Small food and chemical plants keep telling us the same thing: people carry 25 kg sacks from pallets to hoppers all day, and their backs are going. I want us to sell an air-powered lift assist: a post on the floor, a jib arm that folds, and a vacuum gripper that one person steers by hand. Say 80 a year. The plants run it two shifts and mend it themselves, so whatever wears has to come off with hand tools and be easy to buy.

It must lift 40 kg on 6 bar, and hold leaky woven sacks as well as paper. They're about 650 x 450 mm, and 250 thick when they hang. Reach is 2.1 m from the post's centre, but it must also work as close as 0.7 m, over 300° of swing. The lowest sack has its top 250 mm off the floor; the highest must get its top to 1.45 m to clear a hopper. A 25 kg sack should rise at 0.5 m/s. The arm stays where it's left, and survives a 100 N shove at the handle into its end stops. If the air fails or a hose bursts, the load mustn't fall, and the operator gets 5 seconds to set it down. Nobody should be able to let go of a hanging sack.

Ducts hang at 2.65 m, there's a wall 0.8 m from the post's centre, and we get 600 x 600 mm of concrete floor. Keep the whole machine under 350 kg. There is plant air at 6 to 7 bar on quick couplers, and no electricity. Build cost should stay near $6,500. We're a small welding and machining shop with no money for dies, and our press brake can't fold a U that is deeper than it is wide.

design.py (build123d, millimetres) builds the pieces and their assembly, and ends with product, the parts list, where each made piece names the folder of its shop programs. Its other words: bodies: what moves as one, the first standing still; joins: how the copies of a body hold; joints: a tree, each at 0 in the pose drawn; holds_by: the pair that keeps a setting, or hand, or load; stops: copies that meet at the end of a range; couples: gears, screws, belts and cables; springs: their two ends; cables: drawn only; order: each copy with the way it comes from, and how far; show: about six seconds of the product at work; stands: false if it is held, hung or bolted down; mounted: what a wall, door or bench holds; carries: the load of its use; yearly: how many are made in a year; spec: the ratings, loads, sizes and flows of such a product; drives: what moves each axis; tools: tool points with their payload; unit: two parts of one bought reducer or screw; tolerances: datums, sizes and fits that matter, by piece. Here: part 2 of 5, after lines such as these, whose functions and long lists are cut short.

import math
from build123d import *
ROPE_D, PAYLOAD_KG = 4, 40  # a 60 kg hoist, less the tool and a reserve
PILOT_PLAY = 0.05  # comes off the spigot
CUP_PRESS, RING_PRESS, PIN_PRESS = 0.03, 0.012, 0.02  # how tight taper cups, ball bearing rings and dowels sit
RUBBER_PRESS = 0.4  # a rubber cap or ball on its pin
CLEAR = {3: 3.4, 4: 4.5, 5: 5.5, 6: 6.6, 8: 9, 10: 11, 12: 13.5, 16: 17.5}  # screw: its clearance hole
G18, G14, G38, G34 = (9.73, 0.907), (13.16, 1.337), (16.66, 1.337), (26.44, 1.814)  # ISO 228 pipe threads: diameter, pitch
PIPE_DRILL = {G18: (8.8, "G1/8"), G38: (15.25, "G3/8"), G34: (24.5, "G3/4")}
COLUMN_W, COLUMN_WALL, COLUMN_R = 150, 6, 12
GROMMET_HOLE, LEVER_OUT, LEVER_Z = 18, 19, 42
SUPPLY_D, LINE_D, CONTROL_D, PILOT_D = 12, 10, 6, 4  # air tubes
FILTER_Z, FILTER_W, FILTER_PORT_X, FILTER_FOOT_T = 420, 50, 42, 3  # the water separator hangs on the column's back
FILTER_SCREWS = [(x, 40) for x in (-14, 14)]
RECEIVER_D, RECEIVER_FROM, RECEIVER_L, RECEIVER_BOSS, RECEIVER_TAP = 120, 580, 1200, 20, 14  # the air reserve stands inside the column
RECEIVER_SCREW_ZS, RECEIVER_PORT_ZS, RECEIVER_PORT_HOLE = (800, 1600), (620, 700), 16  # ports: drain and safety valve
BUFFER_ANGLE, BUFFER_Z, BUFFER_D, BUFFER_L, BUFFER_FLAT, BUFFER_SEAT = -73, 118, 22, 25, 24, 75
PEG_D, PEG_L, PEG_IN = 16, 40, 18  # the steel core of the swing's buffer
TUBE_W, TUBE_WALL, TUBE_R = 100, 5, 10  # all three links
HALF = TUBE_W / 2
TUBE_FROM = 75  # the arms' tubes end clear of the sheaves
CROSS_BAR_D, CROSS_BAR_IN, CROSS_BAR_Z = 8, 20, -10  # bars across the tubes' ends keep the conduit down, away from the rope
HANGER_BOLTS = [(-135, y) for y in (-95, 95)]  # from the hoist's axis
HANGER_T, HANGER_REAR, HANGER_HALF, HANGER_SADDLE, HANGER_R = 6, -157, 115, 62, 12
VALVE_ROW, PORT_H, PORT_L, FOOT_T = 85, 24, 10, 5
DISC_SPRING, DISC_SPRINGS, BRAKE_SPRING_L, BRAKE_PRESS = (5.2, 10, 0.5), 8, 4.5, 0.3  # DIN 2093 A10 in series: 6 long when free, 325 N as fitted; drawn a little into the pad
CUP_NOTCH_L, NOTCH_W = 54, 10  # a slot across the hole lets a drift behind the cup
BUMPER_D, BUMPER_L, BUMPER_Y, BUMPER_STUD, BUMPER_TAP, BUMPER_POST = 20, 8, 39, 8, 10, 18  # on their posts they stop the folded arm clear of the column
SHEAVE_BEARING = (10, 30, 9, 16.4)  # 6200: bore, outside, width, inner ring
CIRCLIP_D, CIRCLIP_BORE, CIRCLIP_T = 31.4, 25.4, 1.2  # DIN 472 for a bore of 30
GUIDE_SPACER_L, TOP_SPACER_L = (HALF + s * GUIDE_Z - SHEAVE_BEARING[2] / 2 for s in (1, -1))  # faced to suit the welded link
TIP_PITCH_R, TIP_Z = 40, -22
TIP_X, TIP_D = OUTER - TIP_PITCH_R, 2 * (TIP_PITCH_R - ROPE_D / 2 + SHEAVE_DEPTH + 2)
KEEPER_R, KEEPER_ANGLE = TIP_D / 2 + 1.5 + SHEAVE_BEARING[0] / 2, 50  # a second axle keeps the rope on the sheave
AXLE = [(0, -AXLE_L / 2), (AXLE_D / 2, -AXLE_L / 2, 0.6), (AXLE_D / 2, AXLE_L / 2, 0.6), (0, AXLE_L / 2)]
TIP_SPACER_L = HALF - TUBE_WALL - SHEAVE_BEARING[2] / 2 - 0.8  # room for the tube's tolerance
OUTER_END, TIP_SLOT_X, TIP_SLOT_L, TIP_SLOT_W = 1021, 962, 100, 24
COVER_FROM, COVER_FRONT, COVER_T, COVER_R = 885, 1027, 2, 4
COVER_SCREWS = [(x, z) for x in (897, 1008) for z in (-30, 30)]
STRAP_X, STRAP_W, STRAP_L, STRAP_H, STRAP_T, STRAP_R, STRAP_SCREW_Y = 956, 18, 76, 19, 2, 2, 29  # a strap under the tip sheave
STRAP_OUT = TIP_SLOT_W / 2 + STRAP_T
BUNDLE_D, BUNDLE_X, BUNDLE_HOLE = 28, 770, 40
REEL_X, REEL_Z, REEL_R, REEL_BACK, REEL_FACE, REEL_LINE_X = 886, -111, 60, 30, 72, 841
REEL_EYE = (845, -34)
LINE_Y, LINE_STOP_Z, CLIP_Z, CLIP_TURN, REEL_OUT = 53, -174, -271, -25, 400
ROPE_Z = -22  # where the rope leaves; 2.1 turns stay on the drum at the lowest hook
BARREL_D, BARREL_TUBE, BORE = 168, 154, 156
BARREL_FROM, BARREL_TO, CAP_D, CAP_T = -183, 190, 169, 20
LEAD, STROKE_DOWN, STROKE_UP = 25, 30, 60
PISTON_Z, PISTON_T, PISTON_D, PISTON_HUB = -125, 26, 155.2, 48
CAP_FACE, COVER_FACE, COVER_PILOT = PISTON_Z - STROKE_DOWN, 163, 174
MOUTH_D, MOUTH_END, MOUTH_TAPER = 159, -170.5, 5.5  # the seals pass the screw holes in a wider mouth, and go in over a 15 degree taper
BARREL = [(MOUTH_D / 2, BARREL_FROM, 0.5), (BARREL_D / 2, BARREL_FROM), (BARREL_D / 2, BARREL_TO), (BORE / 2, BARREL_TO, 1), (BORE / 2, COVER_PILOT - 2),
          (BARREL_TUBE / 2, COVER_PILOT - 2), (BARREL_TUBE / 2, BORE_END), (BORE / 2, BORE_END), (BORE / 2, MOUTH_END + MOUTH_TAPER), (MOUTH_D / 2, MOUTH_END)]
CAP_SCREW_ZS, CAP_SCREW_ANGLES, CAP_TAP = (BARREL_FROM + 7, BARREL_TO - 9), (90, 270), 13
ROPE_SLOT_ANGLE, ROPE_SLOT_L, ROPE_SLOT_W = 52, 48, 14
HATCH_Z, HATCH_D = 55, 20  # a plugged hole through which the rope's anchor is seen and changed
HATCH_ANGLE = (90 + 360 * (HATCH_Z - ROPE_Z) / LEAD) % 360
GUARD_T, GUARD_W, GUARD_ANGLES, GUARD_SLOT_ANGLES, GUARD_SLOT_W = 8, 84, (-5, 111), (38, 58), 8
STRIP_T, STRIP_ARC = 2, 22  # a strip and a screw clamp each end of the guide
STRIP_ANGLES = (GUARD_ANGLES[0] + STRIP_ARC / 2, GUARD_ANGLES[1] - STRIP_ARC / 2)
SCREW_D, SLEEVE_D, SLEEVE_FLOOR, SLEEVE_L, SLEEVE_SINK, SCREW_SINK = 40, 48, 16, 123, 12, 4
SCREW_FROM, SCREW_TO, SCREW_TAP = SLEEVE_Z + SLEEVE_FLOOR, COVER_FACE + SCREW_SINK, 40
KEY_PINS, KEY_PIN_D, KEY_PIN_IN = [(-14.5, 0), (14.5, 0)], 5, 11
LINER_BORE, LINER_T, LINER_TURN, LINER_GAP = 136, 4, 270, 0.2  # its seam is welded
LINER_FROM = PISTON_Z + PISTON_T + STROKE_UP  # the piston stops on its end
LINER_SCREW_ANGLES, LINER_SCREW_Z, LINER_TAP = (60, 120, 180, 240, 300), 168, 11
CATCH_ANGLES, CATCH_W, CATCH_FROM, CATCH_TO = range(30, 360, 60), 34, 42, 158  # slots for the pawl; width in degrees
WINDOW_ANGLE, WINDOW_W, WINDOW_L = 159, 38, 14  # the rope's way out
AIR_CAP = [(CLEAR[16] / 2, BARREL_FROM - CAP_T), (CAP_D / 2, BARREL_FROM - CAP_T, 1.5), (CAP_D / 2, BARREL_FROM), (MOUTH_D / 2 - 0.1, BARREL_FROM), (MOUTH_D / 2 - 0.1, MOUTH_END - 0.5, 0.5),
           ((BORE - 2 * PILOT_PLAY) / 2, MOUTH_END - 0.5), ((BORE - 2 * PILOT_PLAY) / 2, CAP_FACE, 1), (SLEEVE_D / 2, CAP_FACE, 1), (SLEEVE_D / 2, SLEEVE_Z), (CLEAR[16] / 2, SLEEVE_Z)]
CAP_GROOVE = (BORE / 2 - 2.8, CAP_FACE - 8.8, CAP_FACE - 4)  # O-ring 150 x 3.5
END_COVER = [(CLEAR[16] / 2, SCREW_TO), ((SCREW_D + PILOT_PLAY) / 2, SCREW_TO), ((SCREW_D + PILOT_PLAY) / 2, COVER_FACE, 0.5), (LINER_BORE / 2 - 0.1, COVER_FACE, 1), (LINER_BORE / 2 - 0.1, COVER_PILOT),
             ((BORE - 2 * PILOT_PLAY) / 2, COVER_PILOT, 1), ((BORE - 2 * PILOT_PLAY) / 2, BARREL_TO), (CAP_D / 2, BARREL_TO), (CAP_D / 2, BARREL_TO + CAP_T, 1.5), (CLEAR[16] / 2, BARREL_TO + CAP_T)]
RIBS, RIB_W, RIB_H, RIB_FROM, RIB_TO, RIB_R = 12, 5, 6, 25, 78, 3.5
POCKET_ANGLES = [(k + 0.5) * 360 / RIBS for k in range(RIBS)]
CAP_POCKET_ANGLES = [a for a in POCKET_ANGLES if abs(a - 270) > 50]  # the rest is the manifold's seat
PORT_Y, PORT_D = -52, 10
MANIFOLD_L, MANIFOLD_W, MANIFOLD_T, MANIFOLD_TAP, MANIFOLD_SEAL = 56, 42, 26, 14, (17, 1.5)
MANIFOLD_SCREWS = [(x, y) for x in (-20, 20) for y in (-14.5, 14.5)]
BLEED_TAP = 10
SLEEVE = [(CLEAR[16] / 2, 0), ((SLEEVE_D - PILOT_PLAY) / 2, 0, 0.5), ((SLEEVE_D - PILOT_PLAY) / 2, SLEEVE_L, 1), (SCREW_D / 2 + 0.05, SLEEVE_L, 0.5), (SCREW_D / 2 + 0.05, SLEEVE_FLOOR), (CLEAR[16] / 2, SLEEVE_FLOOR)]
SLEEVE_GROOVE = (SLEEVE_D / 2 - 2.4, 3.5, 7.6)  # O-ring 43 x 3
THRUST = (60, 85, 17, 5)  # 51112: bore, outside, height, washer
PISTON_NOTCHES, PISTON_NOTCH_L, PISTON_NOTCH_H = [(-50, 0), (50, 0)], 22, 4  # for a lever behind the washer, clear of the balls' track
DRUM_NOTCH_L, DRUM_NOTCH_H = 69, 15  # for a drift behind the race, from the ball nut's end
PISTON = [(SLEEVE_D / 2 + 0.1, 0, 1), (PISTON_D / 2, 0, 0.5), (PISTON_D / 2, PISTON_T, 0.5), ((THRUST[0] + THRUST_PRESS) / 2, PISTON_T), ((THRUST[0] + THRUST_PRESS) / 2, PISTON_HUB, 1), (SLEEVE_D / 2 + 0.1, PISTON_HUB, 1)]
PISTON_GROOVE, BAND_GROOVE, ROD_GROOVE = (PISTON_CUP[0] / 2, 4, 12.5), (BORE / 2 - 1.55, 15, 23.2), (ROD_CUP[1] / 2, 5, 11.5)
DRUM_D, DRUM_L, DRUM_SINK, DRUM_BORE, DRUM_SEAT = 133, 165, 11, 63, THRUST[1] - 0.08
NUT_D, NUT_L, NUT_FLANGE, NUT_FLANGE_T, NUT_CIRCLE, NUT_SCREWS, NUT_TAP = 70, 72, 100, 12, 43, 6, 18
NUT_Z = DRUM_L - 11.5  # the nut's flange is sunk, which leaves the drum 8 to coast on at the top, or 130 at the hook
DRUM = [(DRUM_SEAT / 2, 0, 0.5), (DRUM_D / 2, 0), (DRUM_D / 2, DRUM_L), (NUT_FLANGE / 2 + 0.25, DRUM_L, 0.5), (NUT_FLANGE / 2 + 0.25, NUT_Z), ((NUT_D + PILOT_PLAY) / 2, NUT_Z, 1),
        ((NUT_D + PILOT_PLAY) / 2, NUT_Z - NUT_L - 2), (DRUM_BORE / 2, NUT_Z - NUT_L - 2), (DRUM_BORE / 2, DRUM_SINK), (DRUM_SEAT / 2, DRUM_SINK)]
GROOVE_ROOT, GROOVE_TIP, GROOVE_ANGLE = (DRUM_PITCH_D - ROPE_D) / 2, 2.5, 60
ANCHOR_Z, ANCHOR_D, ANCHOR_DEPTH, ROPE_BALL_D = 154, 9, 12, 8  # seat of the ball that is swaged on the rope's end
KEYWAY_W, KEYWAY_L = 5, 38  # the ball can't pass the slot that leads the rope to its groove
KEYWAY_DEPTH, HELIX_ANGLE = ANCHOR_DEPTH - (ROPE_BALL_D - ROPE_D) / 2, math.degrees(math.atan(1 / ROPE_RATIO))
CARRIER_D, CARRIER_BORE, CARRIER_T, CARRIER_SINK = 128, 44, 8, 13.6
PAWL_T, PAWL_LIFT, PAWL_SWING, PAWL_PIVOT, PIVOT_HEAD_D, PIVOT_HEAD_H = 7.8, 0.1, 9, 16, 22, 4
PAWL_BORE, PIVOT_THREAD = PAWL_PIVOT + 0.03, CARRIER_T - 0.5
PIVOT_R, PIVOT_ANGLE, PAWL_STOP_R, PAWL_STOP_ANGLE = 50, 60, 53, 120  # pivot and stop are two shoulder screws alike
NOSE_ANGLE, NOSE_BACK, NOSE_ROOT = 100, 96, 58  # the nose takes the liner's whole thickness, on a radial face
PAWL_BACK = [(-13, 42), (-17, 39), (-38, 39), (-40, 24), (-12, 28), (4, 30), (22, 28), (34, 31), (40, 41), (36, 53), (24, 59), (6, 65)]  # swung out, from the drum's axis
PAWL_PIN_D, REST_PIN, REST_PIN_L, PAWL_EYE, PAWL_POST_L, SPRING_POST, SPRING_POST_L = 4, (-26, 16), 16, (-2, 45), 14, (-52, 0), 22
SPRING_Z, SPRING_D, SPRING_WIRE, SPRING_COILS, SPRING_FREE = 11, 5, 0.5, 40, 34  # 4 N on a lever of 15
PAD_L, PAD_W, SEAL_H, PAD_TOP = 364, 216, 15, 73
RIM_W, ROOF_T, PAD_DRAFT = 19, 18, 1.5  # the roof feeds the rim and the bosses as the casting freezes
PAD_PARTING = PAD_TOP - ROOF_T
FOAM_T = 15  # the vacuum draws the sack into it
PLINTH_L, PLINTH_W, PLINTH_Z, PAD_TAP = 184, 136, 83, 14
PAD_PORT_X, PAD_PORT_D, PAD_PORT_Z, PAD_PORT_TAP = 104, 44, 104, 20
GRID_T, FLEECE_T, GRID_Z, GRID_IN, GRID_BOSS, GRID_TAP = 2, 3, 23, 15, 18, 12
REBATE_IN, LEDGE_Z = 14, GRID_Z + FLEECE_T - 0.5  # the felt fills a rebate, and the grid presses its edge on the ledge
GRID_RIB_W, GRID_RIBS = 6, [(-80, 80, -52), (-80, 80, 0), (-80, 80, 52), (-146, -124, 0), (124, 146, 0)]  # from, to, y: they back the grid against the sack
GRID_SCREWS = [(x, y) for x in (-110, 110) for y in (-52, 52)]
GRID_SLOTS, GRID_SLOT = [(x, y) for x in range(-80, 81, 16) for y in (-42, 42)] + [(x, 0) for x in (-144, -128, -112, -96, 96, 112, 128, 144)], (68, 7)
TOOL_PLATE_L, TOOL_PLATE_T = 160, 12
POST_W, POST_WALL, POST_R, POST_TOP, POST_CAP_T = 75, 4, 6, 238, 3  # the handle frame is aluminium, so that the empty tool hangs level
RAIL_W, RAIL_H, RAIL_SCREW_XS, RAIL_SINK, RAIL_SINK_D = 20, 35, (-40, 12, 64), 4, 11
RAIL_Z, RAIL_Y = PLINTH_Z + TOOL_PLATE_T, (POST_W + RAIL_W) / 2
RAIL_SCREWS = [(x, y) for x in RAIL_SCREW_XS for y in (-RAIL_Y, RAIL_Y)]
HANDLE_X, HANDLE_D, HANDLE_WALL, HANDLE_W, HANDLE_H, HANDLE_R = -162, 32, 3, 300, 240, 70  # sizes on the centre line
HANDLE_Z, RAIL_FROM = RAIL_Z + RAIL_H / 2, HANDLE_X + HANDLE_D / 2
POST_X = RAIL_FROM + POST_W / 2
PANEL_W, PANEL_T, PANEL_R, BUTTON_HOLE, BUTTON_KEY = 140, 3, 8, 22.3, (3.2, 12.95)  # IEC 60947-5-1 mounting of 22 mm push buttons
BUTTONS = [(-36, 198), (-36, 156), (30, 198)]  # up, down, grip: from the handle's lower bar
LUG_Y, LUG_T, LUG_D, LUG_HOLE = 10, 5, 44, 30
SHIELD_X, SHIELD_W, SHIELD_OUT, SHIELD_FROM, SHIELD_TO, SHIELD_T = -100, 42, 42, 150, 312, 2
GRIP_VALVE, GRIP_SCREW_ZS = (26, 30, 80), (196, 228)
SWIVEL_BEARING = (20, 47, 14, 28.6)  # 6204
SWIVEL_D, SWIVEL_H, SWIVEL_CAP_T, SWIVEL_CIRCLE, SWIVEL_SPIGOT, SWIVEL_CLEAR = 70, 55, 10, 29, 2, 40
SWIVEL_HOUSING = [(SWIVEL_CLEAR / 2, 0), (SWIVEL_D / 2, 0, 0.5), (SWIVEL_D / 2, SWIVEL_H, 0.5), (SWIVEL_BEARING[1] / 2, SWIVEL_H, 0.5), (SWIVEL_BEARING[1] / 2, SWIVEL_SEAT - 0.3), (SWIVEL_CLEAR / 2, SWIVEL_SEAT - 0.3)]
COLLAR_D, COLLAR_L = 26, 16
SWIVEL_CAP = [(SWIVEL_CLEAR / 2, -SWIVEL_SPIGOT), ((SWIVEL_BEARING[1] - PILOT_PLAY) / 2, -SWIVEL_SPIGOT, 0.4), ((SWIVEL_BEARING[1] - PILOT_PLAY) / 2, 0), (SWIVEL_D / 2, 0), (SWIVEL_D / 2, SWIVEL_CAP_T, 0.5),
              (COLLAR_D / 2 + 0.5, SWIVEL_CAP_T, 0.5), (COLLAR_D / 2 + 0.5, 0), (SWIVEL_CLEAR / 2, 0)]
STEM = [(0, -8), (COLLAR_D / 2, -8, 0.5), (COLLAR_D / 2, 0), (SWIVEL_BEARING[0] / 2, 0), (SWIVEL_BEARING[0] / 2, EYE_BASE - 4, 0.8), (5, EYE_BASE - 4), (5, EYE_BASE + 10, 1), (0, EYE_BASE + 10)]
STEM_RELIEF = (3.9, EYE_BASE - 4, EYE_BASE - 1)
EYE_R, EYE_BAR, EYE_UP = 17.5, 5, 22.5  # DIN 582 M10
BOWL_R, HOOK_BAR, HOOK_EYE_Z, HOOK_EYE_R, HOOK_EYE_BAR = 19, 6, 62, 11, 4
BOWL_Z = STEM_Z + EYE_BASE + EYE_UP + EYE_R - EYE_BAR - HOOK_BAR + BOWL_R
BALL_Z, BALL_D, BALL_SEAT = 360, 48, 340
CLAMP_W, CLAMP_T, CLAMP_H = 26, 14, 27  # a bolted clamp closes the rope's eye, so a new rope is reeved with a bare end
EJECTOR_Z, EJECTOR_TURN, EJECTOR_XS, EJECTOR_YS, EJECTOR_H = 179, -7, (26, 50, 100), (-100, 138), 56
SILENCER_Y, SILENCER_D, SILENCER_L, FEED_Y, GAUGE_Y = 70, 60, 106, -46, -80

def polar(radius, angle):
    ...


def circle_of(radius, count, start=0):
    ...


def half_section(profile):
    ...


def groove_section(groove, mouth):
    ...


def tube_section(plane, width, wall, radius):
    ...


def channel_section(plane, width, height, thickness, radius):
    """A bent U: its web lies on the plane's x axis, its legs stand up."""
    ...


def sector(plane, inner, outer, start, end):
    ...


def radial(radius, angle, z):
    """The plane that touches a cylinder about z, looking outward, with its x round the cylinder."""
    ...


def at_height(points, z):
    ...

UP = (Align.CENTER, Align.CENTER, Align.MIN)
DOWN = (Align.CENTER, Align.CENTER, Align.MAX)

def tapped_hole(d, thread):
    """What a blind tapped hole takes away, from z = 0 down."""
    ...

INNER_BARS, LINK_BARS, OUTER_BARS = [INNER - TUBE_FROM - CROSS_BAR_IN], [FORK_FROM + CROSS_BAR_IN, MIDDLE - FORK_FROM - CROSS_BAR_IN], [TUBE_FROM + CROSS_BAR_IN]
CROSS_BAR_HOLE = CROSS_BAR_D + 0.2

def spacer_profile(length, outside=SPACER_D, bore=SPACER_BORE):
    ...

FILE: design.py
def make_top_spacer():
    with BuildPart() as spacer:
        revolve(half_section(spacer_profile(TOP_SPACER_L)), Axis.Z)
    return spacer.part


def make_tip_spacer():
    with BuildPart() as spacer:
        revolve(half_section(spacer_profile(TIP_SPACER_L)), Axis.Z)
    return spacer.part


# ================================================================ outer arm
TIP_AXLES = [(TIP_X + x, TIP_Z + z) for x, z in ((0, 0), polar(KEEPER_R, KEEPER_ANGLE))]
STRAP_SCREWS = [(STRAP_X, y) for y in (-STRAP_SCREW_Y, STRAP_SCREW_Y)]


def make_outer_tube():
    with BuildPart() as tube:
        extrude(tube_section(Plane.YZ.offset(TUBE_FROM), TUBE_W, TUBE_WALL, TUBE_R), OUTER_END - TUBE_FROM)
        with BuildSketch():
            with Locations((TIP_SLOT_X, 0)):
                SlotOverall(TIP_SLOT_L, TIP_SLOT_W)
            with Locations((BUNDLE_X, 0)):
                Circle(BUNDLE_HOLE / 2)
            with Locations(*STRAP_SCREWS):
                Circle(5 / 2)
        extrude(amount=-HALF, mode=Mode.SUBTRACT)
        with Locations(Plane.XZ):
            with Locations(*TIP_AXLES):
                Hole((SHEAVE_BEARING[0] + PILOT_PLAY) / 2)
            with Locations(*COVER_SCREWS):
                Hole(5 / 2)
            with Locations(*[(x, CROSS_BAR_Z) for x in OUTER_BARS]):
                Hole(CROSS_BAR_HOLE / 2)
        with Locations(Plane.XZ.offset(-HALF)), Locations(REEL_EYE):
            Hole(5 / 2, TUBE_WALL)
    return tube.part


def make_tip_axle():
    with BuildPart() as axle:
        revolve(half_section(AXLE), Axis.Z)
    return axle.part


def make_tip_cover():
    """It closes the tube and keeps the two axles in."""
    with BuildPart() as cover:
        extrude(channel_section(Plane(origin=(COVER_FRONT, 0, 0), x_dir=(0, 1, 0), z_dir=(0, 0, 1)), TUBE_W + 2 * COVER_T, COVER_FRONT - COVER_FROM, COVER_T, COVER_R), HALF, both=True)
        with Locations(Plane.XZ), Locations(*COVER_SCREWS):
            Hole(CLEAR[5] / 2)
    return cover.part


def make_tip_strap():
    """Its feet lie on z = 0."""
    feet, web = STRAP_T / 2, STRAP_H - STRAP_T / 2
    side = STRAP_OUT - STRAP_T / 2
    with BuildPart() as strap:
        with BuildLine(Plane.YZ) as path:
            FilletPolyline((-STRAP_L / 2, feet), (-side, feet), (-side, web), (side, web), (side, feet), (STRAP_L / 2, feet), radius=STRAP_R + STRAP_T / 2)
        with BuildSketch(Plane.XZ.offset(STRAP_L / 2)):
            with Locations((0, feet)):
                Rectangle(STRAP_W, STRAP_T)
        sweep(path=path.line)
        with Locations((0, -STRAP_SCREW_Y), (0, STRAP_SCREW_Y)):
            Hole(CLEAR[5] / 2)
    return strap.part


# ================================================================ hoist
def make_barrel():
    with BuildPart() as barrel:
        revolve(half_section(BARREL), Axis.Z)
        with BuildSketch(radial(BARREL_D / 2, ROPE_SLOT_ANGLE, ROPE_Z)):
            SlotOverall(ROPE_SLOT_L, ROPE_SLOT_W)
        extrude(amount=-BORE / 4, mode=Mode.SUBTRACT)
        with Locations(radial(BORE / 2, HATCH_ANGLE, HATCH_Z)):
            Hole(HATCH_D / 2, CAP_T)
        with Locations(*[radial(BORE / 2, a, z) for a in CAP_SCREW_ANGLES for z in CAP_SCREW_ZS]):
            Hole(CLEAR[6] / 2, CAP_T)
        with Locations(*[radial(BORE / 2, a, 0) for a in STRIP_ANGLES]):
            Hole(6 / 2, CAP_T)
    return barrel.part


def make_hanger():
    front = -math.sqrt((BARREL_D / 2) ** 2 - HANGER_SADDLE ** 2)
    with BuildPart() as hanger:
        with BuildSketch() as side:
            Polygon((HANGER_REAR, -HANGER_HALF), (HANGER_REAR + 44, -HANGER_HALF), (front, -HANGER_SADDLE - HANGER_R), (front, HANGER_SADDLE + HANGER_R),
                    (HANGER_REAR + 44, HANGER_HALF), (HANGER_REAR, HANGER_HALF), align=None)
            fillet(side.vertices().group_by(Axis.X)[0], HANGER_R)
            Circle(BARREL_D / 2, mode=Mode.SUBTRACT)
            with Locations(*HANGER_BOLTS):
                Circle(CLEAR[12] / 2, mode=Mode.SUBTRACT)
        extrude(amount=HANGER_T)
    return hanger.part


def rib_pocket():
    """The room between two of a cap's ribs, lying along x."""
    half = 180 / RIBS
    with BuildSketch() as pocket:
        add(sector(Plane.XY, RIB_FROM - RIB_W, RIB_TO, -half, half))
        for angle in (-half, half):
            Rectangle(2 * CAP_D, RIB_W, rotation=angle, mode=Mode.SUBTRACT)
        Rectangle(2 * RIB_FROM, CAP_D, mode=Mode.SUBTRACT)
        fillet(pocket.vertices().group_by(Axis.X)[-1], RIB_R)
        fillet(pocket.vertices().group_by(Axis.X)[0], RIB_R)
    return pocket.sketch


def rib_pockets(angles, z):
    with BuildSketch(Plane.XY.offset(z)) as pockets:
        with Locations(*[Rot(0, 0, a) for a in angles]):
            add(rib_pocket())
    return pockets.sketch


def make_air_cap():
    face = BARREL_FROM - CAP_T
    with BuildPart() as cap:
        revolve(half_section(AIR_CAP), Axis.Z)
        revolve(groove_section(CAP_GROOVE, BORE / 2), Axis.Z, mode=Mode.SUBTRACT)
        extrude(rib_pockets(CAP_POCKET_ANGLES, face), RIB_H, dir=(0, 0, 1), mode=Mode.SUBTRACT)
        with Locations((0, PORT_Y, face)):
            Hole(PORT_D / 2)
        with Locations(*[Pos(x, PORT_Y + y, face) * Rot(180, 0, 0) for x, y in MANIFOLD_SCREWS], *[radial(MOUTH_D / 2, a, CAP_SCREW_ZS[0]) for a in CAP_SCREW_ANGLES]):
            add(tapped_hole(6, CAP_TAP), mode=Mode.SUBTRACT)
    return cap.part


def make_end_cover():
    with BuildPart() as cover:
        revolve(half_section(END_COVER), Axis.Z)
        extrude(rib_pockets(POCKET_ANGLES, BARREL_TO + CAP_T), RIB_H, dir=(0, 0, -1), mode=Mode.SUBTRACT)
        with Locations(*at_height(KEY_PINS, SCREW_TO)):
            Cylinder((KEY_PIN_D - PIN_PRESS) / 2, KEY_PIN_IN, align=UP, mode=Mode.SUBTRACT)
        with Locations(*[radial(BORE / 2, a, CAP_SCREW_ZS[1]) for a in CAP_SCREW_ANGLES]):
            add(tapped_hole(6, CAP_TAP), mode=Mode.SUBTRACT)
        with Locations(*[radial(LINER_BORE / 2, LINER_TURN + a, LINER_SCREW_Z) for a in LINER_SCREW_ANGLES]):
            add(tapped_hole(5, LINER_TAP), mode=Mode.SUBTRACT)
    return cover.part


def make_screw_sleeve():
    with BuildPart() as sleeve:
        revolve(half_section(SLEEVE), Axis.Z)
        revolve(groove_section(SLEEVE_GROOVE, SLEEVE_D / 2), Axis.Z, mode=Mode.SUBTRACT)
    return sleeve.part


def make_piston():
    with BuildPart() as piston:
        revolve(half_section(PISTON), Axis.Z)
        with BuildSketch(Plane.XY.offset(PISTON_T)):
            with Locations(*PISTON_NOTCHES):
                SlotOverall(PISTON_NOTCH_L, NOTCH_W)
        extrude(amount=-PISTON_NOTCH_H, mode=Mode.SUBTRACT)
        for groove, mouth in ((PISTON_GROOVE, BORE / 2), (BAND_GROOVE, BORE / 2), (ROD_GROOVE, SLEEVE_D / 2)):
            revolve(groove_section(groove, mouth), Axis.Z, mode=Mode.SUBTRACT)
    return piston.part


NUT_HOLES = circle_of(NUT_CIRCLE, NUT_SCREWS, 30)
ANCHOR_ANGLE = 360 * ANCHOR_Z / LEAD % 360
ANCHOR = radial(DRUM_D / 2, ANCHOR_ANGLE, ANCHOR_Z)


def make_drum():
    """The rope's groove has the ball screw's lead and hand, so the rope always leaves at the same place."""
    deep = DRUM_D / 2 + 1 - GROOVE_ROOT
    wide = GROOVE_TIP / 2 + deep * math.tan(math.radians(GROOVE_ANGLE / 2))
    with BuildPart() as turn:
        with BuildLine() as path:
            Helix(LEAD, LEAD, GROOVE_ROOT)
        sweep(half_section([(GROOVE_ROOT, -GROOVE_TIP / 2), (GROOVE_ROOT + deep, -wide), (GROOVE_ROOT + deep, wide), (GROOVE_ROOT, GROOVE_TIP / 2)]), path.line, is_frenet=True)
    with BuildPart() as drum:
        revolve(half_section(DRUM), Axis.Z)
        with BuildSketch(Plane.XY.offset(DRUM_SINK)):
            SlotOverall(DRUM_NOTCH_L, NOTCH_W)
        extrude(amount=DRUM_NOTCH_H, mode=Mode.SUBTRACT)
        for k in range(-1, math.ceil(DRUM_L / LEAD)):
            with Locations((0, 0, k * LEAD)):
                add(turn.part, mode=Mode.SUBTRACT)
        with Locations(ANCHOR):
            Hole(ANCHOR_D / 2, ANCHOR_DEPTH)
        with BuildSketch(ANCHOR):
            SlotCenterPoint(polar(-KEYWAY_L / 2, HELIX_ANGLE), (0, 0), KEYWAY_W)
        extrude(amount=-KEYWAY_DEPTH, mode=Mode.SUBTRACT)
        with Locations(*at_height(NUT_HOLES, NUT_Z)):
            add(tapped_hole(6, NUT_TAP), mode=Mode.SUBTRACT)
    return drum.part


def make_liner():
    """It keeps the rope in its groove; the pawl catches in its slots wherever the drum stands."""
    inner, outer = LINER_BORE / 2, LINER_BORE / 2 + LINER_T
    with BuildPart() as liner:
        extrude(sector(Plane.XY.offset(LINER_FROM), inner, outer, LINER_GAP / 2, 360 - LINER_GAP / 2), COVER_PILOT - LINER_FROM, dir=(0, 0, 1))
        for angle in CATCH_ANGLES:
            extrude(sector(Plane.XY.offset(CATCH_FROM), inner - 1, outer + 1, angle - CATCH_W / 2, angle + CATCH_W / 2), CATCH_TO - CATCH_FROM, dir=(0, 0, 1), mode=Mode.SUBTRACT)
        extrude(sector(Plane.XY.offset(ROPE_Z), inner - 1, outer + 1, WINDOW_ANGLE - WINDOW_W / 2, WINDOW_ANGLE + WINDOW_W / 2), WINDOW_L / 2, both=True, mode=Mode.SUBTRACT)
        with Locations(*[radial(inner, a, LINER_SCREW_Z) for a in LINER_SCREW_ANGLES]):
            Hole(CLEAR[5] / 2, 2 * LINER_T)
    return liner.part


PAWL_AT, PAWL_STOP = polar(PIVOT_R, PIVOT_ANGLE), polar(PAWL_STOP_R, PAWL_STOP_ANGLE)
PAWL_REST = Pos(*PAWL_AT) * Rot(0, 0, PAWL_SWING) * Pos(*PAWL_AT).inverse()  # from swung out to at rest


def make_pawl_carrier():
    with BuildPart() as carrier:
        Cylinder(CARRIER_D / 2, CARRIER_T, align=UP)
        Hole(CARRIER_BORE / 2)
        with Locations(*at_height(NUT_HOLES, CARRIER_T)):
            CounterSinkHole(CLEAR[6] / 2, CARRIER_SINK / 2, counter_sink_angle=90)
        with Locations(PAWL_AT, PAWL_STOP):
            Hole(12 / 2)
        with Locations(REST_PIN, SPRING_POST):
            Hole((PAWL_PIN_D - PIN_PRESS) / 2)
    return carrier.part


def make_pawl():
    """If the load is lost and the drum runs away, it swings out against its spring until its tail lies on the stop."""
    tip = LINER_BORE / 2 + LINER_T
    with BuildPart() as pawl:
        with BuildSketch():
            Polygon(polar(tip - 1, NOSE_BACK), polar(tip, NOSE_ANGLE), polar(NOSE_ROOT, NOSE_ANGLE), *PAWL_BACK, align=None)
            with Locations(PAWL_STOP):
                Circle(PAWL_PIVOT / 2, mode=Mode.SUBTRACT)
            with Locations(PAWL_REST.inverse() * Pos(*REST_PIN)):
                Circle(PAWL_PIN_D / 2, mode=Mode.SUBTRACT)
        extrude(amount=PAWL_T, dir=(0, 0, 1))
        with Locations(PAWL_AT):
            Hole(PAWL_BORE / 2)
        with Locations(PAWL_EYE):
            Hole((PAWL_PIN_D - PIN_PRESS) / 2)
    return pawl.part


SPRING_EYE = tuple((PAWL_REST * Pos(*PAWL_EYE)).position)[:2]
SPRING_L = math.dist(SPRING_POST, SPRING_EYE) - PAWL_PIN_D - 0.2


def make_pawl_spring():
    # The coils are drawn as a sleeve, and the hooks in the necks of its two pins are left off
    with BuildPart() as spring:
        Cylinder(SPRING_D / 2, SPRING_L, align=UP)
        Hole(SPRING_D / 2 - SPRING_WIRE)
    return spring.part


def make_rope_guide():
    inner = BARREL_D / 2
    with BuildPart() as guide:
        extrude(sector(Plane.XY, inner, inner + GUARD_T, *GUARD_ANGLES), GUARD_W / 2, both=True)
        extrude(sector(Plane.XY.offset(ROPE_Z), inner - 1, inner + GUARD_T + 1, *GUARD_SLOT_ANGLES), GUARD_SLOT_W / 2, both=True, mode=Mode.SUBTRACT)
        with Locations(*[radial(inner, a, 0) for a in STRIP_ANGLES]):
            Hole(CLEAR[6] / 2, 2 * GUARD_T)
    return guide.part


def make_guide_strip():
    inner = BARREL_D / 2 + GUARD_T
    with BuildPart() as strip:
        extrude(sector(Plane.XY, inner, inner + STRIP_T, -STRIP_ARC / 2, STRIP_ARC / 2), GUARD_W / 2, both=True)
        with Locations(radial(inner, 0, 0)):
            Hole(CLEAR[6] / 2, 2 * STRIP_T)
    return strip.part


MANIFOLD_DRILL = MANIFOLD_L / 2 + PORT_D / 2


def make_manifold():
    with BuildPart() as block:
        Box(MANIFOLD_L, MANIFOLD_W, MANIFOLD_T, align=DOWN)
        with Locations(*MANIFOLD_SCREWS):
            Hole(CLEAR[6] / 2)
        Cylinder(PORT_D / 2, MANIFOLD_T / 2 + PORT_D / 2, align=DOWN, mode=Mode.SUBTRACT)
        Cylinder(MANIFOLD_SEAL[0] / 2, MANIFOLD_SEAL[1], align=DOWN, mode=Mode.SUBTRACT)
        with Locations(radial(MANIFOLD_L / 2, 0, -MANIFOLD_T / 2)):  # G3/8 port
            Cylinder(G38[0] / 2, MANIFOLD_TAP, align=DOWN, mode=Mode.SUBTRACT)
            Cylinder(PIPE_DRILL[G38][0] / 2, MANIFOLD_DRILL, align=DOWN, mode=Mode.SUBTRACT)
        with Locations(radial(MANIFOLD_L / 2, 180, -MANIFOLD_T / 2)):  # G1/8 port of the bleed valve
            Cylinder(G18[0] / 2, BLEED_TAP, align=DOWN, mode=Mode.SUBTRACT)
            Cylinder(PIPE_DRILL[G18][0] / 2, MANIFOLD_L / 2, align=DOWN, mode=Mode.SUBTRACT)
    return block.part


# ================================================================ tool
def pad_casting(stock=0):
    """The shell as it is cast, with stock on its rim, ribs, bosses and plinth. The mould parts level with the roof's underside."""
    lean, parting = math.tan(math.radians(PAD_DRAFT)), Plane.XY.offset(PAD_PARTING)
    with BuildPart() as room:
        with BuildSketch(parting):
            SlotOverall(PAD_L - 2 * RIM_W, PAD_W - 2 * RIM_W)
        extrude(amount=SEAL_H - stock - PAD_PARTING, taper=-PAD_DRAFT)
        with Locations(*at_height(GRID_SCREWS, PAD_PARTING)):
            Cone(GRID_BOSS / 2 - stock * lean, GRID_BOSS / 2 + (PAD_PARTING - GRID_Z) * lean, PAD_PARTING - GRID_Z + stock, align=DOWN, mode=Mode.SUBTRACT)
        with BuildSketch(Plane.XY.offset(GRID_Z + FLEECE_T - stock)):
            for start, end, y in GRID_RIBS:
                SlotCenterPoint(((start + end) / 2, y), (end, y), GRID_RIB_W - 2 * stock * lean)
        extrude(amount=PAD_PARTING - GRID_Z - FLEECE_T + stock, taper=-PAD_DRAFT, mode=Mode.SUBTRACT)
        fillet(room.edges().group_by(Axis.Z)[-1], 4)
    with BuildPart() as shell:
        for height in (SEAL_H - stock, PAD_TOP):
            with BuildSketch(parting):
                SlotOverall(PAD_L, PAD_W)
            extrude(amount=height - PAD_PARTING, taper=PAD_DRAFT)
        fillet(shell.edges().group_by(Axis.Z)[-1], 4)
        with BuildSketch(Plane.XY.offset(PAD_TOP)):
            RectangleRounded(PLINTH_L, PLINTH_W, 24)
        extrude(amount=PLINTH_Z - PAD_TOP + stock, taper=45)
        with Locations((PAD_PORT_X, 0, PAD_TOP)):
            Cone(PAD_PORT_D / 2 + (PAD_PORT_Z - PAD_TOP) * lean, PAD_PORT_D / 2 - stock * lean, PAD_PORT_Z - PAD_TOP + stock, align=UP)
            Cone(PAD_PORT_D / 2 + 8, PAD_PORT_D / 2, 8, align=UP)
        add(room.part, mode=Mode.SUBTRACT)
    return shell.part


def make_pad_shell():
    with BuildPart() as shell:
        add(pad_casting())
        with BuildSketch(Plane.XY.offset(SEAL_H)):
            SlotOverall(PAD_L - 2 * REBATE_IN, PAD_W - 2 * REBATE_IN)
            SlotOverall(PAD_L - 2 * RIM_W, PAD_W - 2 * RIM_W, mode=Mode.SUBTRACT)
        extrude(amount=LEDGE_Z - SEAL_H, mode=Mode.SUBTRACT)
        with Locations((PAD_PORT_X, 0, PAD_PORT_Z)):  # G3/4 port
            Hole(PIPE_DRILL[G34][0] / 2)
            Cylinder(G34[0] / 2, PAD_PORT_TAP, align=DOWN, mode=Mode.SUBTRACT)
        with Locations(*at_height(RAIL_SCREWS, PLINTH_Z)):
            add(tapped_hole(6, PAD_TAP), mode=Mode.SUBTRACT)
        with Locations(*[Pos(x, y, GRID_Z) * Rot(180, 0, 0) for x, y in GRID_SCREWS]):
            add(tapped_hole(5, GRID_TAP), mode=Mode.SUBTRACT)
    return shell.part


def make_pad_seal():
    with BuildPart() as seal:
        with BuildSketch():
            SlotOverall(PAD_L - 2, PAD_W - 2)
            SlotOverall(PAD_L - 2 * REBATE_IN, PAD_W - 2 * REBATE_IN, mode=Mode.SUBTRACT)
        extrude(amount=FOAM_T)
    return seal.part

def grid_outline(edge, hole):
    with BuildSketch() as outline:
        SlotOverall(PAD_L - 2 * edge, PAD_W - 2 * edge)
        with Locations(*GRID_SCREWS):
            Circle(hole / 2, mode=Mode.SUBTRACT)
    return outline.sketch


def make_pad_grid():
    with BuildPart() as grid:
        with BuildSketch():
            add(grid_outline(GRID_IN, CLEAR[5]))
            with Locations(*GRID_SLOTS):
                SlotOverall(*GRID_SLOT, rotation=90, mode=Mode.SUBTRACT)
        extrude(amount=GRID_T)
    return grid.part


def make_pad_filter():
    with BuildPart() as fleece:
        extrude(grid_outline(REBATE_IN, GRID_BOSS), FLEECE_T)
    return fleece.part


SWIVEL_SCREWS = circle_of(SWIVEL_CIRCLE, 4, 45)


def make_tool_plate():
    with BuildPart() as plate:
        Box(TOOL_PLATE_L, POST_W + 2 * RAIL_W, TOOL_PLATE_T, align=UP)
        with Locations(*RAIL_SCREWS):
            Hole(CLEAR[6] / 2)
        with Locations(*SWIVEL_SCREWS):
            Hole(6 / 2)
    return plate.part


def make_tool_rail():
    with BuildPart() as rail:
        with Locations((RAIL_FROM, 0)):
            Box(TOOL_PLATE_L / 2 - RAIL_FROM, RAIL_W, RAIL_H, align=(Align.MIN, Align.CENTER, Align.MIN))
        with Locations(*[(x, 0, RAIL_H) for x in RAIL_SCREW_XS]):
            CounterBoreHole(CLEAR[6] / 2, RAIL_SINK_D / 2, RAIL_SINK)
    return rail.part


def make_post():
    with BuildPart() as post:
        extrude(tube_section(Plane.XY.offset(RAIL_Z), POST_W, POST_WALL, POST_R), POST_TOP - RAIL_Z)
        with Locations(Plane.XZ.offset(-POST_W / 2)), Locations(*[(SHIELD_X - POST_X, z) for z in GRIP_SCREW_ZS]):
            Hole(3 / 2, POST_WALL)
    return post.part


def make_post_cap():
    with BuildPart() as cap:
        with BuildSketch():
            RectangleRounded(POST_W - POST_WALL, POST_W - POST_WALL, POST_R - POST_WALL / 2)
        extrude(amount=POST_CAP_T)
    return cap.part


HANDLE_GAP = 1  # its ends are butt welded against the post


def make_handle():
    with BuildPart() as handle:
        with BuildLine() as path:
            FilletPolyline((HANDLE_GAP / 2, 0), (HANDLE_W / 2, 0), (HANDLE_W / 2, HANDLE_H), (-HANDLE_W / 2, HANDLE_H), (-HANDLE_W / 2, 0), (-HANDLE_GAP / 2, 0), radius=HANDLE_R)
        with BuildSketch(Plane.YZ.offset(HANDLE_GAP / 2)):
            Circle(HANDLE_D / 2)
            Circle(HANDLE_D / 2 - HANDLE_WALL, mode=Mode.SUBTRACT)
        sweep(path=path.line)
    return handle.part


def make_button_panel():
    with BuildPart() as panel:
        with BuildSketch():
            with Locations((0, HANDLE_H / 2)):
                RectangleRounded(PANEL_W, HANDLE_H + 2 * PANEL_R, PANEL_R)
            with Locations(*BUTTONS):
                Circle(BUTTON_HOLE / 2, mode=Mode.SUBTRACT)
                Rectangle(*BUTTON_KEY, align=(Align.CENTER, Align.MIN), mode=Mode.SUBTRACT)
        extrude(amount=PANEL_T)
    return panel.part


def make_hose_lug():
    with BuildPart() as lug:
        with BuildSketch():
            Circle(LUG_D / 2)
            Rectangle(LUG_D / 2 + 2, LUG_D, align=(Align.MAX, Align.CENTER))
            Circle(LUG_HOLE / 2, mode=Mode.SUBTRACT)
        extrude(amount=LUG_T)
    return lug.part


def make_valve_shield():
    with BuildPart() as shield:
        extrude(channel_section(Plane.XY.offset(SHIELD_FROM), SHIELD_W, SHIELD_OUT, SHIELD_T, SHIELD_T), SHIELD_TO - SHIELD_FROM)
        with Locations(Plane.XZ), Locations(*[(0, z) for z in GRIP_SCREW_ZS]):
            Hole(CLEAR[3] / 2)
    return shield.part


def make_swivel_housing():
    with BuildPart() as housing:
        revolve(half_section(SWIVEL_HOUSING), Axis.Z)
        with Locations(*SWIVEL_SCREWS):
            Hole(CLEAR[6] / 2)
    return housing.part


def make_swivel_cap():
    with BuildPart() as cap:
        revolve(half_section(SWIVEL_CAP), Axis.Z)
        with Locations(*SWIVEL_SCREWS):
            Hole(CLEAR[6] / 2)
    return cap.part


def make_swivel_stem():
    with BuildPart() as stem:
        revolve(half_section(STEM), Axis.Z)
        revolve(groove_section(STEM_RELIEF, 5), Axis.Z, mode=Mode.SUBTRACT)
    return stem.part


COLLAR = spacer_profile(COLLAR_L, COLLAR_D, SWIVEL_BEARING[0] + 0.1)


def make_swivel_collar():
    with BuildPart() as collar:
        revolve(half_section(COLLAR), Axis.Z)
    return collar.part


# ================================================================ bought parts, to their catalogue sizes
CAP_HEADS = {3: (5.5, 2.5), 4: (7, 3), 5: (8.5, 4), 6: (10, 5), 8: (13, 6), 10: (16, 8), 12: (18, 10)}  # ISO 4762: head, key
HEXAGONS = {12: (18, 7.5), 16: (24, 10), 20: (30, 12.5)}  # ISO 4017: flats, head
BUTTON_HEADS = {5: (9.5, 2.75, 3), 6: (10.5, 3.3, 4), 8: (14, 4.4, 5)}  # ISO 7380: head, height, key
WASHERS = {12: (13, 24, 2.5), 16: (17, 30, 3), 20: (21, 37, 3)}  # ISO 7089


def hexagon(flats, z=0):
    with BuildSketch(Plane.XY.offset(z)) as sketch:
        RegularPolygon(flats / 2, 6, major_radius=False)
    return sketch.sketch


def shank(d, length):
    return [(0, -length), (d / 2, -length, 0.6), (d / 2, 0)]


def cap_screw(d, length):
    head, key = CAP_HEADS[d]
    with BuildPart() as screw:
        revolve(half_section([*shank(d, length), (head / 2, 0), (head / 2, d, d / 10), (0, d)]), Axis.Z)
        extrude(hexagon(key, d), -d / 2, mode=Mode.SUBTRACT)
    return screw.part


def button_screw(d, length):
    head, high, key = BUTTON_HEADS[d]
    with BuildPart() as screw:
        revolve(half_section([*shank(d, length), (head / 2, 0), (head / 2, 0.15 * high), (0.42 * head, 0.55 * high), (0.25 * head, high), (0, high)]), Axis.Z)
        extrude(hexagon(key, high), -0.6 * high, mode=Mode.SUBTRACT)
    return screw.part


def countersunk_screw(d, length):
    with BuildPart() as screw:
        revolve(half_section([(0, -length), (d / 2, -length, 0.6), (d / 2, -0.62 * d), (1.12 * d, 0), (0, 0)]), Axis.Z)
        extrude(hexagon(d - 2), -0.4 * d, mode=Mode.SUBTRACT)
    return screw.part


def set_screw(d, length):
    with BuildPart() as screw:
        revolve(half_section([*shank(d, length), (0, 0)]), Axis.Z)
        extrude(hexagon(d / 2), -0.4 * d, mode=Mode.SUBTRACT)
    return screw.part


def hex_bolt(d, length):
    flats, high = HEXAGONS[d]
    with BuildPart() as bolt:
        revolve(half_section([*shank(d, length), (0, 0)]), Axis.Z)
        extrude(hexagon(flats), high)
    return bolt.part


def plain_nut(d):
    with BuildPart() as nut:
        extrude(hexagon(HEXAGONS[d][0]), 0.9 * d)
        Hole(d / 2)
    return nut.part


def lock_nut(d):
    with BuildPart() as nut:
        add(plain_nut(d))
        Cylinder(0.7 * d, 1.2 * d, align=UP)
        Hole(d / 2)
    return nut.part


def ring(bore, outside, high):
    with BuildPart() as part:
        Cylinder(outside / 2, high, align=UP)
        Hole(bore / 2)
    return part.part


def dowel(d, length):
    with BuildPart() as pin:
        revolve(half_section([(0, 0), (d / 2, 0, d / 10), (d / 2, length, d / 10), (0, length)]), Axis.Z)
    return pin.part


def o_ring(bore, cord):
    with BuildPart() as seal:
        Torus((bore + cord) / 2, cord / 2)
    return seal.part


def lip_seal(bore, outside, high):
    """A U-cup with its lips toward -z, drawn as they stand when free."""
    inner, outer, lip = bore / 2, outside / 2, (outside - bore) / 8
    with BuildPart() as seal:
        revolve(half_section([(inner - 0.5, 0), (inner + lip, 0), (inner + 1.5 * lip, high / 2), (outer - 1.5 * lip, high / 2), (outer - lip, 0), (outer + 0.5, 0),
                              (outer - 0.2, high), (inner + 0.2, high)]), Axis.Z)
    return seal.part


def make_brake_spring():
    """The discs stand face to face, and are drawn as one."""
    bore, outside, thickness = DISC_SPRING
    step = (BRAKE_SPRING_L + BRAKE_PRESS) / DISC_SPRINGS
    cone, land = step - thickness, 0.2
    with BuildPart() as stack:
        with BuildSketch(Plane.XZ):
            for k in range(DISC_SPRINGS):
                low, high = (bore / 2, outside / 2) if k % 2 else (outside / 2, bore / 2)
                flat = math.copysign(land, high - low)
                with Locations((0, k * step)):
                    Polygon(*[(low, 0), (low + flat, 0), (high, cone), (high, step), (high - flat, step), (low, thickness)][::1 if k % 2 else -1], align=None)
        revolve(axis=Axis.Z)
    return stack.part


def inner_ring(bore, outside, width, inner):
    with BuildPart() as part:
        revolve(half_section([(bore / 2, 0, 0.6), (inner / 2, 0), (inner / 2, width), (bore / 2, width, 0.6)]), Axis.Z)
    return part.part


def outer_ring(bore, outside, width, inner):
    with BuildPart() as part:
        revolve(half_section([(inner / 2 + 0.015, 0), (outside / 2, 0, 0.6), (outside / 2, width, 0.6), (inner / 2 + 0.015, width)]), Axis.Z)
    return part.part


def make_circlip():
    with BuildPart() as clip:
        extrude(sector(Plane.XY, CIRCLIP_BORE / 2, CIRCLIP_D / 2, 15, 345), CIRCLIP_T, dir=(0, 0, 1))
    return clip.part


def taper_cup(bearing):
    """Its back face is at z = 0."""
    bore, outside, _, _, cup = bearing
    with BuildPart() as part:
        revolve(half_section([(0.42 * outside, 0), (outside / 2, 0, 0.5), (outside / 2, cup), (0.47 * outside, cup)]), Axis.Z)
    return part.part


def taper_cone(bearing):
    """With its rollers, as it stands in the cup."""
    bore, outside, width, cone, cup = bearing
    rib = bore / 2 + 6
    with BuildPart() as part:
        revolve(half_section([(bore / 2, width - cone), (rib, width - cone), (rib, 2), (0.42 * outside + 0.1 * outside / cup - 0.01, 2), (0.47 * outside - 0.01, cup), (rib, width - 1), (rib, width), (bore / 2, width, 0.5)]), Axis.Z)
    return part.part


def bearing_nut(thread, outside, high):
    with BuildPart() as nut:
        revolve(half_section([(thread / 2, 0), (outside / 2, 0), (outside / 2, high, 2.5), (thread / 2, high)]), Axis.Z)
        with PolarLocations(outside / 2, 4):
            Box(4, 5, high, align=UP, mode=Mode.SUBTRACT)
    return nut.part


def buffer(d, high, stud, length):
    with BuildPart() as part:
        revolve(half_section([*shank(stud, length), (d / 2, 0), (d / 2, high), (0, high)]), Axis.Z)
    return part.part


def make_buffer_post():
    with BuildPart() as post:
        revolve(half_section([*shank(6, BUMPER_STUD), (0, 0)]), Axis.Z)
        extrude(hexagon(13), BUMPER_POST)
        with Locations((0, 0, BUMPER_POST)):
            add(tapped_hole(6, BUMPER_TAP), mode=Mode.SUBTRACT)
    return post.part


def make_swing_buffer():
    bore = (PEG_D - RUBBER_PRESS) / 2
    with BuildPart() as cap:
        revolve(half_section([(bore, 0, 0.5), (BUFFER_D / 2, 0), (BUFFER_D / 2, BUFFER_L, 1), (0, BUFFER_L), (0, PEG_L - PEG_IN), (bore, PEG_L - PEG_IN)]), Axis.Z)
    return cap.part


def grommet(hole, bore, wall):
    with BuildPart() as part:
        revolve(half_section([(bore / 2, 2), (hole / 2 + 3, 2, 0.8), (hole / 2 + 3, 0), (hole / 2, 0), (hole / 2, -wall), (hole / 2 + 0.8, -wall), (hole / 2 - 0.5, -wall - 2), (bore / 2, -wall - 2)]), Axis.Z)
    return part.part


def make_hatch_plug():
    wall = (BARREL_D - BARREL_TUBE) / 2
    with BuildPart() as plug:
        revolve(half_section([(0, 2), (HATCH_D / 2 + 2, 2, 0.8), (HATCH_D / 2 + 2, 0), ((HATCH_D + RUBBER_PRESS) / 2, 0), ((HATCH_D + RUBBER_PRESS) / 2, -wall, 0.8), (0, -wall)]), Axis.Z)
    return plug.part


def push_fitting(thread, flats, high, tube):
    with BuildPart() as fitting:
        Cylinder(thread[0] / 2, 9, align=DOWN)
        extrude(hexagon(flats), high / 2)
        Cylinder(tube / 2 + 3.5, high, align=UP)
        Hole(tube / 2)
    return fitting.part


def in_line_valve(length, end_thread=True):
    """G3/8, screwed in at z = 0; its other end is tapped, or takes the supply tube."""
    with BuildPart() as valve:
        Cylinder(G38[0] / 2, 9, align=DOWN)
        extrude(hexagon(24), 16)
        Cylinder(11.5, length, align=UP)
        Hole(PORT_D / 2)
        with Locations((0, 0, length)):
            Cylinder((G38[0] if end_thread else SUPPLY_D) / 2, 12, align=DOWN, mode=Mode.SUBTRACT)
    return valve.part


def make_bleed_valve():
    with BuildPart() as valve:
        revolve(half_section([*shank(G18[0], 7), (6.5, 0), (6.5, 8), (3, 8), (3, 20), (7, 20, 0.5), (7, 26, 1), (0, 26)]), Axis.Z)
        extrude(hexagon(14, 8), 8)
    return valve.part


def make_safety_valve():
    with BuildPart() as valve:
        revolve(half_section([*shank(G18[0], 7), (6.5, 0), (6.5, 38, 1), (0, 38)]), Axis.Z)
        extrude(hexagon(14, 8), 8)
    return valve.part


def make_air_filter():
    """On its wall plate, at y = 0; a push-in elbow at each end points at the wall."""
    middle = FILTER_FOOT_T + 4 + FILTER_W / 2
    with BuildPart() as unit:
        with BuildSketch(Plane.XZ):
            with Locations((0, FILTER_W / 4)):
                RectangleRounded(FILTER_W, 1.5 * FILTER_W, 4)
            with Locations(*FILTER_SCREWS):
                Circle(CLEAR[6] / 2, mode=Mode.SUBTRACT)
        extrude(amount=-FILTER_FOOT_T)
        with Locations((0, middle - 2, 0)):
            Box(FILTER_W, FILTER_W + 4, 44)
        with Locations((0, middle, 0)):
            Cylinder(10, 2 * FILTER_PORT_X + 20, rotation=(0, 90, 0))
            Cylinder(22, 110, align=DOWN)  # bowl and drain
            Cylinder(5, 130, align=DOWN)
        with Locations(Plane.XZ.offset(-middle)), Locations((FILTER_PORT_X, 0), (-FILTER_PORT_X, 0)):
            Cylinder(9.5, middle - 8, align=UP)
    return unit.part


def make_receiver():
    """Two bosses take its screws, and two its valves."""
    back = COLUMN_W / 2 - COLUMN_WALL
    with BuildPart() as vessel:
        with Locations((0, 0, RECEIVER_FROM)):
            Cylinder(RECEIVER_D / 2, RECEIVER_L, align=UP)
        fillet(vessel.edges().filter_by(GeomType.CIRCLE), 25)
        with Locations(*[radial(back, 90, z) for z in (*RECEIVER_SCREW_ZS, *RECEIVER_PORT_ZS)]):
            Cylinder(RECEIVER_BOSS / 2, RECEIVER_BOSS, align=DOWN)
        with Locations(*[radial(back, 90, z) for z in RECEIVER_SCREW_ZS]):
            add(tapped_hole(8, RECEIVER_TAP), mode=Mode.SUBTRACT)
        with Locations(*[radial(back, 90, z) for z in RECEIVER_PORT_ZS]):
            Hole(G18[0] / 2, BLEED_TAP)
        with Locations((0, 0, RECEIVER_FROM), (0, 0, RECEIVER_FROM + RECEIVER_L)):
            Hole(G38[0] / 2, RECEIVER_TAP)
    return vessel.part


def make_inlet_valve():
    """With its coupler plug on top, and a G3/8 spigot below."""
    with BuildPart() as valve:
        revolve(half_section([(0, -15), (G38[0] / 2, -15), (G38[0] / 2, 0), (10, 0), (10, 14), (14, 18), (14, 42), (10, 46), (10, 84), (6.5, 88), (6.5, 96), (5, 98), (5, 104), (6.5, 106), (6.5, 118, 1), (0, 118)]), Axis.Z)
        for z in (0, 48, 66):
            extrude(hexagon(24, z), 12)
        with Locations(radial(0, 0, LEVER_Z)):
            Cylinder(5, LEVER_OUT, align=UP)
            Cylinder(3, LEVER_OUT + 5, align=UP)
        with Locations(radial(LEVER_OUT + 5, 0, LEVER_Z)):
            Cylinder(5, 3, align=UP)
        Hole(4)
    return valve.part


def make_inlet_lever():
    with BuildPart() as lever:
        with BuildSketch(radial(LEVER_OUT, 0, LEVER_Z)):
            SlotCenterPoint((0, -20), (0, 0), 16)
            Circle(3, mode=Mode.SUBTRACT)
        extrude(amount=5)
    return lever.part


def make_inlet_fitting(tube=SUPPLY_D):
    with BuildPart() as fitting:
        extrude(hexagon(22), -16)
        Cylinder(10, 32, align=DOWN)
        Hole(tube / 2)
        Cylinder(G38[0] / 2, 14, align=DOWN, mode=Mode.SUBTRACT)
    return fitting.part


def air_valve(size, high, stack=(), top_ports=()):
    """A body on a foot, with push-in ports at both ends; stack: the bonnet and knob, as diameter and height."""
    length, width = size
    with BuildPart() as valve:
        Box(length, width, high, align=UP)
        Box(20, width + 24, FOOT_T, align=UP)
        with Locations((0, width / 2 + 6), (0, -width / 2 - 6)):
            Hole(CLEAR[5] / 2)
        with Locations(radial(0, 0, PORT_H)):
            Cylinder(8, length + 2 * PORT_L)
        for d, h in stack:
            with Locations((0, 0, high)):
                Cylinder(d / 2, h, align=UP)
            high += h
        for x in top_ports:
            with Locations((x, 0, high)):
                Cylinder(5.8, PORT_L, align=UP)
    return valve.part


def make_reel():
    with BuildPart() as reel:
        with BuildSketch(Plane.XZ.offset(-REEL_BACK)):  # back plate: its top edge lies under the arm
            with Locations((REEL_X, REEL_Z)):
                Circle(REEL_R)
                Rectangle(2 * REEL_R - 8, -HALF - REEL_Z, align=(Align.CENTER, Align.MIN))
            with Locations((REEL_X + 45, -HALF - 10)):
                Circle(3, mode=Mode.SUBTRACT)
        extrude(amount=-3)
        with BuildSketch(Plane(origin=(REEL_X, REEL_BACK + 3, REEL_Z), x_dir=(1, 0, 0), z_dir=(0, -1, 0))) as case:
            Circle(REEL_R)
            Rectangle(REEL_R, REEL_R, align=(Align.MAX, Align.MIN))
            fillet(case.vertices().sort_by_distance((-REEL_R, REEL_R, 0))[0], 10)
        extrude(amount=REEL_BACK + 3 - REEL_FACE)
        fillet(reel.edges().group_by(Axis.Y)[-1], 5)
        with Locations(Plane.XZ.offset(-REEL_FACE)), Locations((REEL_X, REEL_Z)):
            Cylinder(11, 2, align=DOWN)
            Cylinder(5, 5, align=DOWN)
        with Locations((REEL_LINE_X, LINE_Y, REEL_Z)):
            Cylinder(9, REEL_R - 3, align=DOWN)
        with BuildSketch(Plane.XZ.offset(-HALF)):  # hanging eye
            with Locations((REEL_EYE[0], REEL_EYE[1] - 10)):
                SlotOverall(38, 18, rotation=90)
            with Locations(REEL_EYE):
                Circle(CLEAR[5] / 2, mode=Mode.SUBTRACT)
        extrude(amount=-4)
    return reel.part


def make_line_stop():
    with BuildPart() as stop:
        revolve(half_section([(1, 0), (6, 0, 2), (6, -22, 2), (1, -22)]), Axis.Z)
    return stop.part


def make_snap_hook():
    with BuildPart() as snap:
        with Locations((0, 0, -6)):
            Torus(4.5, 1.5, rotation=(90, 0, 0))
        with Locations((0, 0, -10.5)):
            Cylinder(4, 14, align=DOWN)
        with BuildSketch(Plane.XZ):
            with Locations((0, -38)):
                SlotOverall(32, 16, rotation=90)
                SlotOverall(25, 9, rotation=90, mode=Mode.SUBTRACT)
        extrude(amount=1.5, both=True)
    return snap.part


def make_hose_clip():
    with BuildPart() as clip:
        with Locations(Plane.YZ):
            Cylinder(BUNDLE_D / 2 + 2, 24)
            with Locations((0, BUNDLE_D / 2 + 7.5)):
                Torus(5, 1.5)
            Hole(BUNDLE_D / 2)
    return clip.part


def make_ball_screw():
    # Its ball track and balls are left off
    with BuildPart() as screw:
        revolve(half_section([(0, SCREW_FROM), (SCREW_D / 2, SCREW_FROM, 0.8), (SCREW_D / 2, SCREW_TO, 0.8), (0, SCREW_TO)]), Axis.Z)
        with Locations((0, 0, SCREW_TO), Pos(0, 0, SCREW_FROM) * Rot(180, 0, 0)):
            add(tapped_hole(16, SCREW_TAP), mode=Mode.SUBTRACT)
        with Locations(*at_height(KEY_PINS, SCREW_TO)):
            Hole(KEY_PIN_D / 2 + 0.1, 8)
    return screw.part


def make_ball_nut():
    with BuildPart() as nut:
        revolve(half_section([(SCREW_D / 2 + 0.05, -NUT_L), (NUT_D / 2, -NUT_L, 1), (NUT_D / 2, 0), (NUT_FLANGE / 2, 0), (NUT_FLANGE / 2, NUT_FLANGE_T), (SCREW_D / 2 + 0.05, NUT_FLANGE_T)]), Axis.Z)
        with Locations(*NUT_HOLES):
            Hole(CLEAR[6] / 2)
    return nut.part


def make_thrust_race():
    """The housing washer with the balls in their cage."""
    bore, outside, high, washer = THRUST
    with BuildPart() as race:
        revolve(half_section([(bore / 2 + 3, washer), (outside / 2 - 3, washer), (outside / 2 - 3, high - washer), (outside / 2, high - washer), (outside / 2, high, 0.6), (bore / 2 + 1, high),
                              (bore / 2 + 1, high - washer), (bore / 2 + 3, high - washer)]), Axis.Z)
    return race.part


def make_pawl_pivot():
    high = PAWL_T + 2 * PAWL_LIFT
    with BuildPart() as screw:
        revolve(half_section([*shank(12, PIVOT_THREAD), (PAWL_PIVOT / 2, 0), (PAWL_PIVOT / 2, high), (PIVOT_HEAD_D / 2, high), (PIVOT_HEAD_D / 2, high + PIVOT_HEAD_H, 0.5), (0, high + PIVOT_HEAD_H)]), Axis.Z)
        extrude(hexagon(8, high + PIVOT_HEAD_H), -5, mode=Mode.SUBTRACT)
    return screw.part


def necked_pin(length):
    neck = length - 3
    with BuildPart() as pin:
        add(dowel(PAWL_PIN_D, length))
        revolve(groove_section((1.2, neck - 0.8, neck + 0.8), PAWL_PIN_D / 2), Axis.Z, mode=Mode.SUBTRACT)
    return pin.part


def make_eye_nut():
    with BuildPart() as nut:
        with Locations((0, 0, EYE_UP)):
            Torus(EYE_R, EYE_BAR, rotation=(0, 90, 0))
        Cone(COLLAR_D / 2 - 0.5, 9, 11, align=UP)
        Cylinder(5, 14, align=UP, mode=Mode.SUBTRACT)
    return nut.part


def make_hook():
    """Its origin is the middle of the bowl."""
    neck = HOOK_EYE_Z - HOOK_EYE_R
    with BuildPart() as hook:
        with BuildLine(Plane.XZ) as path:
            Line((-BOWL_R, 8), (-BOWL_R, 0))
            CenterArc((0, 0), BOWL_R, 180, 180)
            Spline((BOWL_R, 0), (0, neck), tangents=((0, 1), (-0.2, 1)))
        with BuildSketch(Plane.XY.offset(8)):
            with Locations((-BOWL_R, 0)):
                Circle(HOOK_BAR)
        sweep(path=path.line)
        with Locations((0, 0, HOOK_EYE_Z)):
            Torus(HOOK_EYE_R, HOOK_EYE_BAR, rotation=(90, 0, 0))
        with BuildSketch(Plane.XZ):  # latch
            Polygon((-15, 6), (-13.5, 6), (-0.5, 45), (-2, 45), align=None)
        extrude(amount=3.5, both=True)
    return hook.part


def make_thimble():
    """Its origin is the middle of its eye. The rope's eye, and the clamp whose four bolts close it, are drawn as one with it."""
    neck, top = BALL_SEAT - CLAMP_H - THIMBLE_Z, BALL_SEAT - THIMBLE_Z
    with BuildPart() as thimble:
        with BuildLine(Plane.YZ) as path:
            CenterArc((0, 0), 9, 180, 180)
            Spline((9, 0), (3.2, neck + 1), tangents=((0, 1), (0, 1)))
            Spline((-9, 0), (-3.2, neck + 1), tangents=((0, 1), (0, 1)))
        with BuildSketch(Plane.XY.offset(neck + 1)):
            with Locations((0, 3.2)):
                Circle(3)
        sweep(path=path.line)
        with BuildSketch(Plane.XY.offset(neck)):
            RectangleRounded(CLAMP_T, CLAMP_W, 3)
        extrude(amount=CLAMP_H)
        with Locations((0, 0, top)):
            Hole(ROPE_D / 2, CLAMP_H - 2)
        with BuildSketch(Plane.YZ.offset(CLAMP_T / 2)):
            with Locations((0, neck + CLAMP_H / 2)), GridLocations(CLAMP_W - 12, CLAMP_H / 2, 2, 2):
                RegularPolygon(2.5, 6, major_radius=False, rotation=30)
        extrude(amount=3)
    return thimble.part


THIMBLE_Z = BOWL_Z + HOOK_EYE_Z + HOOK_EYE_R - HOOK_EYE_BAR - 3 + 9


def make_rope_ball():
    with BuildPart() as ball:
        Sphere(ROPE_BALL_D / 2)
    return ball.part


def make_ball_stop():
    with BuildPart() as ball:
        Sphere(BALL_D / 2)
        Hole(ROPE_D / 2)
        with Locations((0, 0, BALL_SEAT - BALL_Z)):  # it stands on the clamp
            Cylinder(BALL_D / 2, BALL_D / 2, align=DOWN, mode=Mode.SUBTRACT)
    return ball.part


EJECTOR_PORTS = [(G34, 0, 0), (G34, SILENCER_Y, 0), (G14, FEED_Y, 0), (G18, GAUGE_Y, -10)]  # vacuum, exhaust, feed, gauge
EJECTOR_NIPPLES = [(118, 10), (118, -10)]  # release pilot, vacuum signal


def ejector_block(start, end, high):
    with BuildSketch(Plane.YZ.offset(start)) as end_view:
        with Locations((sum(EJECTOR_YS) / 2, 0)):
            RectangleRounded(EJECTOR_YS[1] - EJECTOR_YS[0], high, 4)
    with BuildPart() as block:
        extrude(end_view.sketch, end - start)
        with Locations(*[(start + 12, y, high / 2) for y in range(EJECTOR_YS[0] + 14, EJECTOR_YS[1] - 10, 19)]):
            Box(8, 11, 8, mode=Mode.SUBTRACT)
    return block.part
